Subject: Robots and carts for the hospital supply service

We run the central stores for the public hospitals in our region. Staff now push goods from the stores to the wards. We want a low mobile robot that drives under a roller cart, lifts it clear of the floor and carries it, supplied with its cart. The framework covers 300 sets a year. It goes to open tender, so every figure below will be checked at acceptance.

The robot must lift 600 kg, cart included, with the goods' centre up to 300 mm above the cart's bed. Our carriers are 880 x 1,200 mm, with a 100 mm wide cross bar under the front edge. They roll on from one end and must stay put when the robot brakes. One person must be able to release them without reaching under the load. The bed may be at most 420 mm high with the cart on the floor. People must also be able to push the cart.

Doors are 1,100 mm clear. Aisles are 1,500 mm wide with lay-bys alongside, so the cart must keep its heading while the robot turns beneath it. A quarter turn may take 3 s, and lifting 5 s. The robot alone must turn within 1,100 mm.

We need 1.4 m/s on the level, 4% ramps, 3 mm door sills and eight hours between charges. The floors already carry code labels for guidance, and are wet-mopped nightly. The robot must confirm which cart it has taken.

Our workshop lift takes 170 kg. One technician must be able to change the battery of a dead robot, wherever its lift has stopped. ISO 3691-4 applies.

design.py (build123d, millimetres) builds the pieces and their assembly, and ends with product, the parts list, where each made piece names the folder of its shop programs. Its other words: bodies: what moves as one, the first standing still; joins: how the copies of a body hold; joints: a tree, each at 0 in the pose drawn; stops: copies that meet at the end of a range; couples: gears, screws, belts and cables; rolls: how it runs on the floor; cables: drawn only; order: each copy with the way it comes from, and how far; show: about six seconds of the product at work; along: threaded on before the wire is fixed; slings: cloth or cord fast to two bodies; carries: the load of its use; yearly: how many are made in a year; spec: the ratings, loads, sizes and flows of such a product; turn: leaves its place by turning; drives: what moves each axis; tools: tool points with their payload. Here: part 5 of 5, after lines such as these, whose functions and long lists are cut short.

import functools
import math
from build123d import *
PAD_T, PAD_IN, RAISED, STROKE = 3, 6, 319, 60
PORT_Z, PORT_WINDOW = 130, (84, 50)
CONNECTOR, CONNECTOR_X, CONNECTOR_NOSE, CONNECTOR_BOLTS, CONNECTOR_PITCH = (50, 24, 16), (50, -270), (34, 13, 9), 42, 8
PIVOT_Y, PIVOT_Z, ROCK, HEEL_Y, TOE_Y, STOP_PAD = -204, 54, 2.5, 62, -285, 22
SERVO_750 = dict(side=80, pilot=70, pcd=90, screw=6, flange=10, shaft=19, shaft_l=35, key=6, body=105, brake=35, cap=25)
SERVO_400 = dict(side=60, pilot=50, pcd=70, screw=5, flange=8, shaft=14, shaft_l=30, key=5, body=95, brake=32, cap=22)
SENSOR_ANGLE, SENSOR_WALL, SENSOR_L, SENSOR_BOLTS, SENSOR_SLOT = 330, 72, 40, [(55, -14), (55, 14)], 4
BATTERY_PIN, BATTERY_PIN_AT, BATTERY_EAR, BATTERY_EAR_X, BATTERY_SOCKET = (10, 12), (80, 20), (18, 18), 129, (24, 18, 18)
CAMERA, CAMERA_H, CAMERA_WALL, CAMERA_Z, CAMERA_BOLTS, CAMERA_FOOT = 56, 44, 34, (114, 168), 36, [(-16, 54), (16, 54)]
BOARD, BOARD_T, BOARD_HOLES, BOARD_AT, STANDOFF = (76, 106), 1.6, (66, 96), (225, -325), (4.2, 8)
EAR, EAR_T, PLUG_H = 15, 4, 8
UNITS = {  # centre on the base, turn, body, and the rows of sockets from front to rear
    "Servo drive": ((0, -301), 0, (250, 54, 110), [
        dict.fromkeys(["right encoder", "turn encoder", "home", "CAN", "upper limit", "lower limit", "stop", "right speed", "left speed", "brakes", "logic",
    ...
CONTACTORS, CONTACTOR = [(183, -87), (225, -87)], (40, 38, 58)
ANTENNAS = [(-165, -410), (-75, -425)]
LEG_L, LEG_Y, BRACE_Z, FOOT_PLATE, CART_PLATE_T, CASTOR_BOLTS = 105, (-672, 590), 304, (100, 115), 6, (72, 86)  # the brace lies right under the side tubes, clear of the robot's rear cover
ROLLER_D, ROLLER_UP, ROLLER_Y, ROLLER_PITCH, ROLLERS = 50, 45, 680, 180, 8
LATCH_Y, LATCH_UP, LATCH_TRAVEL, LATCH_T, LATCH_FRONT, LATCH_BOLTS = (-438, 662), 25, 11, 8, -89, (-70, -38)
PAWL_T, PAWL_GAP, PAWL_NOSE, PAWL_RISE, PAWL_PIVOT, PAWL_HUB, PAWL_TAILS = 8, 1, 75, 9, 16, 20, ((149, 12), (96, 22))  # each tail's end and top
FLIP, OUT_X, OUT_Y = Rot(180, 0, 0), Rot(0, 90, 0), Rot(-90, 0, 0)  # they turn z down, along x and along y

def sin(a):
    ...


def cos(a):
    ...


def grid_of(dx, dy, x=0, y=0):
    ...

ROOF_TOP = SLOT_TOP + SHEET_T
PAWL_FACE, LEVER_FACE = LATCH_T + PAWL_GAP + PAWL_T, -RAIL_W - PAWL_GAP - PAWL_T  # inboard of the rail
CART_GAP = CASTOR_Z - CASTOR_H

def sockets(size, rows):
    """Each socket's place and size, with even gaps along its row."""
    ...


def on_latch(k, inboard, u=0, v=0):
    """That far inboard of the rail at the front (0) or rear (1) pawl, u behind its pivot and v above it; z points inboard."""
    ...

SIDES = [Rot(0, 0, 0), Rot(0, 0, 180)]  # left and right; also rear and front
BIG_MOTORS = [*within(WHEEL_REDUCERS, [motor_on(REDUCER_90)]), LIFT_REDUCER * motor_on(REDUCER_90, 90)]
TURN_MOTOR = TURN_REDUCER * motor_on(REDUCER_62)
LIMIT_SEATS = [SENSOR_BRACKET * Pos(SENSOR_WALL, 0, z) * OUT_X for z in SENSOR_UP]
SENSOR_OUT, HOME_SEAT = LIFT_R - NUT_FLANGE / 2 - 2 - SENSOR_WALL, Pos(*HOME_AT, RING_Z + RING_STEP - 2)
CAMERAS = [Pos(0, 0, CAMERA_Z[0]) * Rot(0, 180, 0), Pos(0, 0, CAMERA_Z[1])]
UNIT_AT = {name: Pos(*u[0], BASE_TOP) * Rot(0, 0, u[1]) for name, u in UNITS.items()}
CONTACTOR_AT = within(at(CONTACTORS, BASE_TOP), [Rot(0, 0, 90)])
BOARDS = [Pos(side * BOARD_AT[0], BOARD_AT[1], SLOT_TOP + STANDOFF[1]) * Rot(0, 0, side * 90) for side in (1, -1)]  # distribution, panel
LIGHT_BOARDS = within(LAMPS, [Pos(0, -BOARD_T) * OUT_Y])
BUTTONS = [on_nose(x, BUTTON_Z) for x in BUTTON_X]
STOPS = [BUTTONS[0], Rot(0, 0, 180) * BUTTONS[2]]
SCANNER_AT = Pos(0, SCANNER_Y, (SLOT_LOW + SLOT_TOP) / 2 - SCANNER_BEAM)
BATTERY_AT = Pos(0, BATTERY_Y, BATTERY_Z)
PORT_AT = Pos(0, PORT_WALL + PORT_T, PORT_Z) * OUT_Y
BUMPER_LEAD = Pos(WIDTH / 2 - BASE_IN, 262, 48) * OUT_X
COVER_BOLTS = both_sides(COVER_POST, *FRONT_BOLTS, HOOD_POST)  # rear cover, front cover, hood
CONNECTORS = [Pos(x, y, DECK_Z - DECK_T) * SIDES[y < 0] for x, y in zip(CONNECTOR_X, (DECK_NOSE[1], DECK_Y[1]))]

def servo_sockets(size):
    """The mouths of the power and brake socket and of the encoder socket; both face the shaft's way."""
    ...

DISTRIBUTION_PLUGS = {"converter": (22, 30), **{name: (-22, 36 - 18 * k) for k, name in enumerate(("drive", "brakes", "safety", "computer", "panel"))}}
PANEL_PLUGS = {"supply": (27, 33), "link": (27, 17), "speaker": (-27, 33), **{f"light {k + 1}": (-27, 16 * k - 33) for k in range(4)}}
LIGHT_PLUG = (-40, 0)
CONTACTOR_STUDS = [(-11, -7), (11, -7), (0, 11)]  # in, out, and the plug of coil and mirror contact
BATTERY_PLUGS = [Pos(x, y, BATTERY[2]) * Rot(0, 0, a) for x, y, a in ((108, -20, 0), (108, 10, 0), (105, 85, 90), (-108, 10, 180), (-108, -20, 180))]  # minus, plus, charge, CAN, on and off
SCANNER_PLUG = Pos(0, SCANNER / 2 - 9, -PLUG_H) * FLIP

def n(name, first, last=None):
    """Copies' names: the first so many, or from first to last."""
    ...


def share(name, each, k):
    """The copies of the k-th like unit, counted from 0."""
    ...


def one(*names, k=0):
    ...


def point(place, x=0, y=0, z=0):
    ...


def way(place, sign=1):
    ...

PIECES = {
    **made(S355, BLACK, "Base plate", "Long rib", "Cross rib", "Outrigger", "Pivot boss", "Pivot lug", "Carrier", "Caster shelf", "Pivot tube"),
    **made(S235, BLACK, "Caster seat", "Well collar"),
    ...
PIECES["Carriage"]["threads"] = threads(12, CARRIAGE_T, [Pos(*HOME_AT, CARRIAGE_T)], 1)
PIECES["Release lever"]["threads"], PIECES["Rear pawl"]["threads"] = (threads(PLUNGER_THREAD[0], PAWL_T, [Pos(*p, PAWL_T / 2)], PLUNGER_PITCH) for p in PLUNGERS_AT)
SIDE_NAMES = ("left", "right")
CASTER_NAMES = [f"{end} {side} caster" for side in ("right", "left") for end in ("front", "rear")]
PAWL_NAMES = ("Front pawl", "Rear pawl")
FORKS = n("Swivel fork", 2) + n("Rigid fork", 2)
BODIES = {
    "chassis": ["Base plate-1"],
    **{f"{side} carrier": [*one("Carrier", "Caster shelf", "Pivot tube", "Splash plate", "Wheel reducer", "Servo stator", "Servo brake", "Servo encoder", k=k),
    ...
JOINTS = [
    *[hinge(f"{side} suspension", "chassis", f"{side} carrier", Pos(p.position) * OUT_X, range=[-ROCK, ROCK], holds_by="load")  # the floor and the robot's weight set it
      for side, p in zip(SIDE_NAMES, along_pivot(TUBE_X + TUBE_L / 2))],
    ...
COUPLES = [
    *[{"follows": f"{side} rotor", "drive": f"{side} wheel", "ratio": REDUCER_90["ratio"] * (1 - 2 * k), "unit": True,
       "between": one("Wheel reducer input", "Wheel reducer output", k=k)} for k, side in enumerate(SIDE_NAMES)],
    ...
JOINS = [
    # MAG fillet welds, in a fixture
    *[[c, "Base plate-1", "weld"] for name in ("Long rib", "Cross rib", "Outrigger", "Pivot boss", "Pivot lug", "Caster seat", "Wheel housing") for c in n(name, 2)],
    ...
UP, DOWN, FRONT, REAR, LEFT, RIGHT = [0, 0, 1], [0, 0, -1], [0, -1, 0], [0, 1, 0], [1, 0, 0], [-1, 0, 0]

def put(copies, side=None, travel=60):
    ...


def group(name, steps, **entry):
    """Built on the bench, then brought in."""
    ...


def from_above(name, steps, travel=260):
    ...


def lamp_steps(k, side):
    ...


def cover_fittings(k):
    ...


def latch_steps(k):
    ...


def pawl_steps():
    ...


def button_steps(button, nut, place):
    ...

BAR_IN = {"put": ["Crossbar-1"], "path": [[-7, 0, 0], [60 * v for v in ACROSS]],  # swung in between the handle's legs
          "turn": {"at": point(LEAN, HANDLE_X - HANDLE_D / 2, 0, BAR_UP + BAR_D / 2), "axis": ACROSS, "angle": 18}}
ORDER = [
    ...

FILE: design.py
    *group("hood", [put(["Hood-1"]), cover_fittings(0), *lamp_steps(0, REAR), *lamp_steps(1, REAR),
                    *[step for k, button in enumerate(one("Stop button", "Reset button", "Power button")) for step in button_steps(button, f"Button nut-{k + 1}", BUTTONS[k])]],
           **{"from": FRONT, "travel": 380}),
    put(n("Cover screw", 3, len(COVER_BOLTS)), UP),
    put(["Lift plate-1"], UP, 40), put(n("Plate screw", 12), UP), put(["Top pad-1"], UP),
    # The battery goes in last. It is changed the same way, at any height of the lift: rear cover, port bracket and battery have two screws each.
    put(["Battery-1"], REAR, 320), put(n("Battery screw", 2), UP, 260),
    *group("charge port", [put(["Port bracket-1"]), put(["Charge port-1"], REAR), put(n("Port screw", 2), REAR)], path=[[0, 0, 42], [0, 80, 0]]), put(n("Port bracket screw", 2), UP, 290),
    *group("rear cover", [put(["Rear cover-1"]), cover_fittings(1), *lamp_steps(2, FRONT), *lamp_steps(3, FRONT), *button_steps("Stop button-2", "Button nut-4", STOPS[1])],
           **{"from": REAR, "travel": 500}),
    put(n("Cover screw", 2), UP),
    *from_above("cart", [
        put(["End tube-1"]), put(n("Crush sleeve", 8), UP), put(["Spine tube-2"], UP), put(["Cross tube-1"], UP), put(["Spine tube-1"], UP), put(["Cross tube-2"], UP), put(n("Side tube", 2), UP),
        put(n("Leg", 4), DOWN), put(["Brace tube-1"], REAR), put(n("Foot plate", 4) + n("Plate stop", 2) + ["Code plate-1"], DOWN), put(one("Right rail", "Left rail"), UP), put(n("Shoe pad", 2) + ["Cart tag-1"], UP),
        *from_above("handle", [put(["Handle-1"]), BAR_IN, put(n("Handle shoe", 2), DOWN), put(n("Gusset", 6), UP, 100)], 60),
        put(n("Tube plug", 2), REAR), put(n("End stop", 2), UP, 110), put(n("Cart bolt", 8), DOWN), put(n("Cart nut", 8), UP),
        put(n("Buffer", 2), REAR, 30), put(n("Buffer nut", 2), FRONT, 30), *latch_steps(0), *latch_steps(1),
        *[put(one("Roller", "Roller axle", k=k), UP, 90) for k in range(2 * ROLLERS)],
        *[put(share(name, ROLLERS, k), side) for name, sides in (("Roller screw", (RIGHT, LEFT)), ("Roller bolt", (LEFT, RIGHT))) for k, side in enumerate(sides)], *pawl_steps(),
        *[put([*one("Castor plate", "Castor hub", "Castor tyre", k=k), fork], DOWN) for k, fork in enumerate(FORKS)],
        *[{"put": n("Castor bolt", 16)[k::4], "path": [[0, 0, -25.5], [0, 3 * y, 0]]} for k, (x, y) in enumerate(grid_of(*CASTOR_BOLTS))],
        put(n("Castor nut", 16), UP, 30)], 320)]


def socket(unit, name):
    return UNIT_AT[unit] * sockets(*UNITS[unit][2:])[name][0] * Pos(0, 0, PLUG_H)


def connector(k, lead, plug=False):
    """Where a lead enters the back of the hood's (0) or the rear cover's (1) socket or plug."""
    return CONNECTORS[k] * Pos(lead * CONNECTOR_PITCH, CONNECTOR[1] + 1 if plug else -CONNECTOR[1], -CONNECTOR[2] / 2 - 3) * Rot(-90 if plug else 90, 0, 0)


def stud(contactor, k):
    return CONTACTOR_AT[contactor] * Pos(*CONTACTOR_STUDS[k], CONTACTOR[2] + PLUG_H)


def battery_plug(k):
    return BATTERY_AT * BATTERY_PLUGS[k] * Pos(BATTERY_SOCKET[0] / 2, 0, BATTERY_SOCKET[2] / 2) * OUT_X


def distribution(name):
    return BOARDS[0] * Pos(*DISTRIBUTION_PLUGS[name], BOARD_T + 10)


def panel(name):
    return BOARDS[1] * Pos(*PANEL_PLUGS[name], BOARD_T + 7)


def light(k):
    return tail(LIGHT_BOARDS[k] * Pos(*LIGHT_PLUG), 5.7)


def servo_plug(motor, k):
    """Motors 0 to 3 are the left and right wheel's, the lift's and the turn's; plug 0 is power and brake, 1 the encoder."""
    return [*BIG_MOTORS, TURN_MOTOR][motor] * Pos(*servo_sockets(SERVO_400 if motor == 3 else SERVO_750)[k])


def tail(place, length):
    return place * Pos(0, 0, -length) * FLIP


def stations(body, d, line):
    """Places and ways along a line whose corners are each bent at 3.6 d."""
    line = [Vector(p) for p in line]
    ways = [(b - a).normalized() for a, b in zip(line, line[1:])]
    found = [(line[0], ways[0])]
    for corner, a, b in zip(line[1:], ways, ways[1:]):
        half, r = a.get_angle(b) / 2, 3.6 * d
        run = r * sin(half) / cos(half)
        found += [(corner - a * run, a), (corner + (b - a).normalized() * (r / cos(half) - r), (a + b).normalized()), (corner + b * run, b)]
    found.append((line[-1], ways[-1]))
    return [[body, [round(v, 2) + 0 for v in p], [round(v, 4) + 0 for v in w]] for k, (p, w) in enumerate(found) if not k or (p - found[k - 1][0]).length > 0.5]


def cable(d, colour, start, corners, end, loop=None, ties=()):
    """A cable along the corners.

    With a loop, the start is on that moving body: the cable is tied to it along the ties, and hangs free from there to the first corner.
    """
    moving = stations(loop, d, [start.position, *ties]) if ties else [[loop, point(start), way(start)]] if loop else []
    return {"d": d, "finish": f"{colour} rubber", "through": moving + stations("chassis", d, [*([] if loop else [start.position]), *corners, end.position])}


# Rails
#   The power button works the battery's own switch input, which closes its main contactor; everything else is dead without it.
#   48 V from the battery, 80 A at most (the drive draws no more than 70): fuse panel, 70 A fuse, contactors K1 and K2 in series, servo drive; red and black cores of 10 mm2.
#   48 V through the 10 A fuse: converter. 58 V and 25 A from the dock: charge port, the battery's charge input.
#   24 V from the converter, 10 A (4.6 A used): distribution board, fused 2 A for the drive's logic, 3 A for the brakes, 2 A for safety controller,
#     scanner and contactor coils, 3 A for computer and cameras, 1 A for the panel board; blue cables.
#   The brakes' 24 V (1.8 A) goes through the safety controller's two relays, in series, and only then to the drive's brake supply.
#   5 V, 0.5 A from the panel board's regulator: its controller and the speaker. 5 V from the computer: inertial sensor.
# Motors: left, right, lift (19 A, 53 A peak) and turn (11 A, 25 A peak) each have an axis of the servo drive (20 A, 55 A peak). An orange
#   cable carries the three phases and the brake's pair from the drive's brake output; a green one brings the encoder to that axis.
# Stops: both stop buttons, both bumpers, the scanner and the reset button go to inputs of the safety controller; yellow cables. The scanner's warning field
#   only slows the robot, over the link to the computer. A trip is a monitored ramp stop (SS1, stop category 1): two safe outputs order the drive to brake
#   all axes by their motors, the wheels at 1.2 m/s2 (1.3 s and 1 m from top speed), while K1 and K2 stay closed and the battery takes the energy back.
#   At standstill, or 1.5 s after the trip at the latest, its relays cut the brakes' supply, two safe outputs take the torque off and two drop K1 and K2.
#   At each docking the drive turns against every closed brake, and one that slips bars the next job. It restarts only if both mirror contacts have closed.
# Speed: each wheel servo has a safety encoder. Its sine and cosine tracks come with the green cable to the drive's loop-through, and go on unchanged to a
#   speed input of the safety controller, which checks their vector length. They watch the ramp, choose the scanner's field (2 m at top speed), limit the
#   speed in reverse to 0.3 m/s and prove standstill. Held down then, the reset button has the wheels' brakes opened for pushing, with the torque off.
# Sensors: both lift limits and the plate's home go to inputs of the servo drive; cameras, inertial sensor and antennas go to the computer.
# Lights and buttons are wired on the bench to their cover's plug, and their leads are clipped to the cover.
# Past the lift the harness lies in the two ducts; elsewhere it is tied into bundles and to the posts. Ties, clips and the cables' own plugs aren't drawn
CABLES = [
    # 48 V
    cable(6, "red", battery_plug(1), [(176, 310, 207), (176, 310, 130), (290, 310, 130), (290, 212, 130)], socket("Fuse panel", "plus")),  # battery plus
    cable(6, "black", battery_plug(0), [(174, 280, 207), (174, 304, 183), (174, 304, 126), (266, 304, 126), (266, 220, 126)], socket("Fuse panel", "minus")),  # battery minus
    cable(6, "red", socket("Fuse panel", "70 A"), [(290, 172, 104), (256, 172, 104), (226, 172, 74), (186, 172, 74), (146, 172, 114), (146, 154, 132), (146, -124, 132), (190, -124, 132), (190, -98, 106)], stud(0, 0)),  # 70 A fuse to K1
    cable(6, "red", stud(0, 1), [(190, -76, 124), (166, -100, 124), (166, -132, 124), (198, -132, 124), (232, -98, 124)], stud(1, 0)),  # K1 to K2
    cable(6, "red", stud(1, 1), [(232, -76, 152), (232, -162, 152), (232, -208, 198), (232, -240, 198), (140, -240, 198), (112, -268, 198), (112, -288, 178)], socket("Servo drive", "plus")),  # K2 to the drive
    cable(6, "black", socket("Fuse panel", "drive minus"), [(266, 194, 116), (266, 140, 116), (266, 140, 72), (242, 164, 72), (188, 164, 72), (152, 164, 108), (152, -288, 108), (152, -288, 196), (86, -288, 196)], socket("Servo drive", "minus")),  # the drive's minus
    cable(5, "red", socket("Fuse panel", "10 A"), [(266, 168, 96), (244, 190, 96), (226, 190, 78), (178, 190, 78), (154, 190, 102), (154, 176, 116), (154, -150, 116), (178, -150, 116), (202, -174, 104), (202, -242.5, 104)], socket("Converter", "in")),  # 10 A fuse and minus to the converter
    cable(8, "black", PORT_AT * Pos(PORT_WINDOW[0] / 2 + 3, -14, 12) * OUT_X, [(105, 443, 144), (105, 443, 207)], battery_plug(2)),  # charge port
    # Motors
    cable(8, "orange", servo_plug(2, 0), [(106, -216, 200), (106, -288, 200), (0, -288, 200)], socket("Servo drive", "lift motor")),  # lift motor and brake
    cable(8, "orange", servo_plug(0, 0), [(130, -136, 146), (102, -136, 146), (80, -158, 146), (80, -208, 196), (80, -256, 196), (48, -288, 196)], socket("Servo drive", "left motor"), "left carrier", [(195, 150, 181), (195, 110, 176), (195, -50, 143)]),  # left motor and brake
    cable(8, "orange", servo_plug(1, 0), [(-116, -158, 170), (-116, -224, 170), (-116, -244, 190), (-116, -288, 190), (-50, -288, 190)], socket("Servo drive", "right motor"), "right carrier", [(-195, -112, 173), (-164, -112, 173)]),  # right motor and brake
    cable(7, "orange", servo_plug(3, 0), [(-238, 150, 138), (-238, 90, 138), (-146, 90, 138), (-146, -206, 138), (-146, -242, 174), (-100, -288, 174)], socket("Servo drive", "turn motor"), "carriage"),  # turn motor and brake
    cable(5, "green", servo_plug(2, 1), [(222, -236, 200), (222, -294, 200), (96, -294, 200), (96, -314, 180)], socket("Servo drive", "lift encoder")),  # lift encoder
    cable(5, "green", servo_plug(0, 1), [(130, -162, 146), (92, -162, 146), (92, -198, 110), (92, -270, 110), (92, -270, 146), (92, -290, 166), (116, -314, 166)], socket("Servo drive", "left encoder"), "left carrier", [(215, -50, 140)]),  # left encoder
    cable(5, "green", servo_plug(1, 1), [(-108, -158, 170), (-108, -266, 170), (-88, -286, 170), (-116, -314, 170)], socket("Servo drive", "right encoder"), "right carrier", [(-215, -100, 170), (-164, -100, 170)]),  # right encoder
    cable(5, "green", servo_plug(3, 1), [(-238, 150, 152), (-238, 100, 152), (-146, 100, 152), (-146, -208, 152), (-146, -232, 176), (-96, -282, 176), (-96, -314, 176)], socket("Servo drive", "turn encoder"), "carriage", [(-230, 307, 194)]),  # turn encoder
    # 24 V
    cable(5, "blue", socket("Converter", "out"), [(202, -269.5, 134), (228, -270, 160), (228, -270, 214), (194, -304, 214)], distribution("converter")),  # 24 V from the converter
    cable(4, "blue", distribution("safety"), [(226, -348, 218), (202, -348, 218), (190, -360, 218), (98, -360, 218)], socket("Safety controller", "supply")),  # 24 V for the safety controller
    cable(4, "blue", distribution("drive"), [(190, -348, 210), (116, -348, 210), (116, -348, 178), (76, -348, 178), (76, -314, 178)], socket("Servo drive", "logic")),  # 24 V for the drive's logic
    cable(4, "blue", distribution("computer"), [(242, -348, 212), (212, -378, 212), (212, -378, 180), (-36, -378, 180), (-54, -360, 180)], socket("Computer", "supply")),  # 24 V for the computer
    cable(4, "blue", distribution("panel"), [(262, -348, 216), (236, -348, 216), (208, -376, 216), (208, -376, 184), (-44, -376, 184), (-44, -352, 208), (-192, -352, 208)], panel("supply")),  # 24 V for the panel board
    # Stops
    cable(4, "blue", distribution("brakes"), [(206, -348, 216), (110, -348, 216), (110, -348, 190), (110, -360, 178)], socket("Safety controller", "brakes in")),  # the brakes' 24 V, to the safety relays
    cable(4, "blue", socket("Safety controller", "brakes out"), [(76, -340, 142), (90, -340, 156), (90, -314, 182), (58, -314, 182)], socket("Servo drive", "brakes")),  # the brakes' 24 V, from the safety relays to the drive
    cable(5, "yellow", socket("Safety controller", "stop"), [(24, -340, 148), (0, -364, 148), (0, -364, 180), (0, -314, 180)], socket("Servo drive", "stop")),  # ramp stop and safe torque off, two channels each
    cable(4, "yellow", socket("Safety controller", "K1"), [(94, -340, 158), (148, -340, 158), (148, -292, 110), (172, -268, 110), (172, -88, 110)], stud(0, 2)),  # coil and mirror contact of K1
    cable(4, "yellow", socket("Safety controller", "K2"), [(110, -340, 152), (146, -340, 152), (146, -298, 110), (178, -298, 110), (178, -124, 110), (214, -88, 110)], stud(1, 2)),  # coil and mirror contact of K2
    cable(4, "yellow", socket("Servo drive", "left speed"), [(38, -314, 178), (38, -354, 178), (58, -354, 158), (58, -340, 144)], socket("Safety controller", "left speed")),  # left wheel's sine and cosine, from the drive's loop-through
    cable(4, "yellow", socket("Servo drive", "right speed"), [(20, -314, 178), (20, -354, 178), (42, -354, 156), (42, -340, 142)], socket("Safety controller", "right speed")),  # right wheel's sine and cosine, likewise
    cable(4.5, "yellow", SCANNER_AT * SCANNER_PLUG, [(0, -384, 68), (150, -384, 68), (150, -336, 68), (150, -336, 150), (126, -360, 150)], socket("Safety controller", "scanner")),  # scanner
    cable(4, "yellow", SIDES[1] * BUMPER_LEAD * FLIP, [(-274, -262, 48), (-274, -280, 66), (-274, -280, 150), (24, -280, 150), (24, -342, 150), (42, -360, 150)], socket("Safety controller", "front bumper")),  # front bumper
    cable(4, "yellow", BUMPER_LEAD * FLIP, [(286, 262, 48), (270, 246, 48), (164, 246, 48), (164, 246, 106), (146, 228, 106), (146, -280, 106), (146, -322, 148), (128, -340, 148)], socket("Safety controller", "rear bumper")),  # rear bumper
    cable(4, "yellow", connector(0, 1), [(42, -228, 212), (88, -228, 212), (88, -264, 176), (70, -282, 176), (70, -360, 176)], socket("Safety controller", "front stop")),  # front stop button
    cable(4, "yellow", connector(1, 0), [(-270, 186, 212), (-270, 150, 176), (-238, 150, 144), (-238, 94, 144), (-154, 94, 144), (-154, -298, 144), (54, -298, 144), (54, -298, 176), (54, -360, 176)], socket("Safety controller", "rear stop")),  # rear stop button
    cable(3.5, "yellow", connector(0, 0), [(50, -238, 212), (74, -238, 188), (74, -360, 188), (74, -360, 166), (82, -360, 158)], socket("Safety controller", "reset")),  # reset button
    # Sensors, links and lights
    cable(3.5, "black", tail(HOME_SEAT, SENSOR_L), [(-226, 80, 120), (-226, 80, 106), (-166, 80, 106), (-152, 94, 106), (-152, 94, 150), (-152, -218, 150), (-152, -218, 178), (-76, -294, 178), (-76, -314, 178)], socket("Servo drive", "home"), "carriage"),  # plate's home
    cable(4, "white", connector(0, 2), [(34, -236, 212), (-192, -236, 212), (-192, -280, 212), (-210, -298, 212)], panel("light 4")),  # front right light

    cable(4, "white", connector(0, -2), [(66, -236, 212), (98, -236, 212), (98, -280, 212), (98, -298, 194), (-168, -298, 194), (-188, -298, 214), (-226, -298, 214)], panel("light 3")),  # front left light
    cable(3.5, "grey", connector(0, -1), [(58, -234, 212), (58, -212, 190), (58, -178, 190), (14, -178, 146), (-148, -178, 146), (-148, 280, 146), (-148, 280, 207)], battery_plug(4)),  # power button
    cable(4, "white", connector(1, -1), [(-278, 126, 212), (-242, 126, 212), (-242, 126, 154), (-242, 94, 154), (-154, 94, 154), (-154, -214, 154), (-154, -214, 206), (-258, -214, 206), (-258, -298, 206)], panel("light 1")),  # rear left light
    cable(4, "white", connector(1, 1), [(-262, 138, 212), (-262, 138, 132), (-214, 90, 132), (-148, 90, 132), (-148, -210, 132), (-148, -298, 220), (-220, -298, 220), (-242, -298, 198)], panel("light 2")),  # rear right light
    cable(5, "grey", CAMERAS[0] * Pos(0, -CAMERA / 2 - 8) * FLIP * OUT_Y, [(0, -88, 114), (-50, -88, 114), (-50, -270, 114), (-50, -270, 156), (-30, -290, 156), (-30, -316, 156), (-54, -340, 156)], socket("Computer", "floor camera")),  # floor camera
    cable(5, "grey", CAMERAS[1] * Pos(0, -CAMERA / 2 - 8) * FLIP * OUT_Y, [(0, -86, 168), (-50, -86, 168), (-50, -278, 168), (-28, -300, 168), (-28, -340, 168)], socket("Computer", "load camera")),  # load camera
    cable(3.5, "black", tail(LIMIT_SEATS[0], SENSOR_L - SENSOR_OUT), [(32, -20, 114), (32, -20, 162), (32, -84, 162), (-48, -84, 162), (-48, -286, 162), (-20, -286, 162), (-20, -314, 162)], socket("Servo drive", "lower limit")),  # lower limit
    cable(3.5, "black", tail(LIMIT_SEATS[1], SENSOR_L - SENSOR_OUT), [(38, -22, 176), (26, -34, 176), (-48, -34, 176), (-48, -284, 176), (-38, -294, 176), (-38, -314, 176)], socket("Servo drive", "upper limit")),  # upper limit
    cable(3.5, "grey", socket("Inertial sensor", "lead"), [(-62, 0, 108), (-62, -166, 108), (-82, -186, 108), (-82, -270, 108), (-82, -270, 156), (-82, -320, 156), (-102, -340, 156)], socket("Computer", "inertial")),  # inertial sensor
    cable(4, "violet", socket("Computer", "drive"), [(-78, -340, 152), (-104, -314, 152), (-104, -314, 184), (-58, -314, 184)], socket("Servo drive", "CAN")),  # CAN to the drive
    cable(4, "violet", socket("Computer", "battery"), [(-124, -340, 168), (-124, -194, 168), (-124, -170, 144), (-144, -150, 144), (-144, 310, 144), (-144, 310, 207)], battery_plug(3)),  # CAN to the battery
    cable(4, "grey", socket("Computer", "link"), [(-28, -360, 182), (26, -360, 182)], socket("Safety controller", "link")),  # link to the safety controller
    cable(3.5, "grey", socket("Computer", "panel"), [(-124, -360, 210), (-180, -360, 210), (-188, -352, 210), (-208, -352, 210)], panel("link")),  # RS-485 to the panel board
    cable(4, "grey", socket("Speaker", "lead"), [(-112, -420, 108), (-138, -394, 108), (-138, -346, 108), (-138, -346, 210), (-192, -346, 210), (-192, -298, 210)], panel("speaker")),  # speaker
    cable(2.5, "black", Pos(*ANTENNAS[0], ROOF_TOP + 4.5) * Pos(0, 10) * OUT_Y, [(-166, -380, 180), (-100, -380, 180), (-100, -360, 180)], socket("Computer", "antenna 1")),  # first antenna
    cable(2.5, "black", Pos(*ANTENNAS[1], ROOF_TOP + 4.5) * Pos(0, 10) * OUT_Y, [(-74, -360, 180), (-90, -360, 164), (-78, -360, 152)], socket("Computer", "antenna 2")),  # second antenna
    # In the covers
    cable(4, "white", light(0), [(178, -402, 116), (218, -362, 116), (300, -362, 116), (300, -340, 138), (300, -340, 226), (258, -382, 226), (120, -382, 226), (66, -328, 226), (66, -314, 212)], connector(0, -2, True)),  # front left light
    cable(4, "white", light(1), [(-176, -398, 116), (-218, -356, 116), (-300, -356, 116), (-300, -336, 136), (-300, -336, 226), (-254, -382, 226), (-20, -382, 226), (34, -328, 226), (34, -314, 212)], connector(0, 2, True)),  # front right light
    cable(3.5, "grey", tail(BUTTONS[2], 26), [(192, -376, 194), (192, -376, 226), (130, -314, 226), (72, -314, 226), (58, -314, 212)], connector(0, -1, True)),  # power button
    cable(3.5, "yellow", tail(BUTTONS[1], 26), [(164, -376, 194), (164, -376, 226), (108, -320, 226), (64, -320, 226), (50, -320, 212)], connector(0, 0, True)),  # reset button
    cable(4, "yellow", tail(STOPS[0], 30), [(136, -398, 194), (136, -398, 226), (112, -398, 226), (42, -328, 226), (42, -314, 212)], connector(0, 1, True)),  # front stop button
    cable(4, "white", light(3), [(-176, 398, 116), (-176, 398, 226), (-262, 312, 226), (-262, 298, 212)], connector(1, 1, True)),  # rear right light
    cable(4, "yellow", tail(STOPS[1], 30), [(-197, 390, 194), (-197, 390, 226), (-270, 322, 226), (-270, 308, 212)], connector(1, 0, True)),  # rear stop button
    cable(4, "white", light(2), [(176, 400, 116), (176, 400, 148), (176, 436, 148), (176, 436, 194), (144, 436, 226), (-140, 436, 226), (-160, 436, 206), (-184, 436, 206), (-184, 416, 226), (-278, 322, 226), (-278, 308, 212)], connector(1, -1, True)),  # rear left light
]

product = {
    "name": "Low-profile cart-lifting mobile robot, 600 kg",
    "yearly": 300,
    "pieces": PIECES,
    "bodies": BODIES,
    "joins": JOINS,
    "joints": JOINTS,
    "couples": COUPLES,
    "stops": [*({"joint": f"{side} suspension", "at": end, "between": [f"Carrier-{k + 1}", meets]} for k, side in enumerate(SIDE_NAMES)
                for end, meets in ((-ROCK, f"Heel buffer-{k + 1}"), (ROCK, "Base plate-1"))),
              *({"joint": name.lower(), "at": end, "between": [f"{name}-1", meets]} for k, name in enumerate(PAWL_NAMES)
                for end, meets in ((0, f"Latch buffer-{k + 1}"), (LATCH_TRAVEL, f"Latch screw-{2 * k + 1}")))],
    "slings": [["Bellows-1", "chassis", "carriage"]],
    "rolls": {"along": FRONT, "wheels": [*[[f"{side} wheel", f"Tyre-{k + 1}"] for k, side in enumerate(SIDE_NAMES)],
                                         *[[f"{name} roll", *share("Caster wheel", 2, k)] for k, name in enumerate(CASTER_NAMES)]]},
    # Wheels: 2.39 N m x 20 x 0.9. Turn: 1.27 N m x 180 x 0.87. Lift: 2.39 N m x 10 x 0.9 on a lead of 4 at 0.33; the drive limits the peak to what the belt bears.
    "drives": [*[{"joint": f"{side} wheel", "by": one("Servo stator", "Servo rotor", k=k), "rated": 43, "peak": 120, "speed": 900, "brake": True} for k, side in enumerate(SIDE_NAMES)],
               {"joint": "lift", "by": one("Servo stator", "Servo rotor", k=2), "rated": 10000, "peak": 14000, "speed": 20, "brake": True},
               {"joint": "turn", "by": one("Turn stator", "Turn rotor"), "rated": 195, "peak": 390, "speed": 100, "brake": True}],
    "tools": [{"on": "Top pad-1", "at": [0, 0, RAISED], "payload_kg": 600}],
    "carries": [{"on": ["Top pad-1"], "newtons": 5900}],
    "cables": CABLES,
    "order": ORDER,
    "show": [{"move": {"lift": -CART_GAP}, "seconds": 0.8}, {"move": {"lift": -STROKE, "cart": STROKE - CART_GAP}, "seconds": 0.6},
             {"move": {"lift": -CART_GAP, "cart": 0}, "seconds": 0.6}, {"move": {"lift": 0}, "light": True, "seconds": 0.8},
             {"move": {"roll": 600}, "seconds": 1.5}, {"move": {"turn": 90}, "seconds": 1.5}, {"move": {"turn": 0, "roll": 0}, "seconds": 1.7}],
    "spec": {"grams": 135000 + 45000, "volts": 48, "run_hours": 8,
             "loads": [{"on": f"{name}-1", "newtons": 3900, "way": REAR, "at": point(on_latch(k, PAWL_FACE - PAWL_T / 2, -PAWL_NOSE, ROLLER_UP + ROLLER_D / 2 + PAWL_RISE / 2 - LATCH_UP))}
                       for k, name in enumerate(PAWL_NAMES)]}}
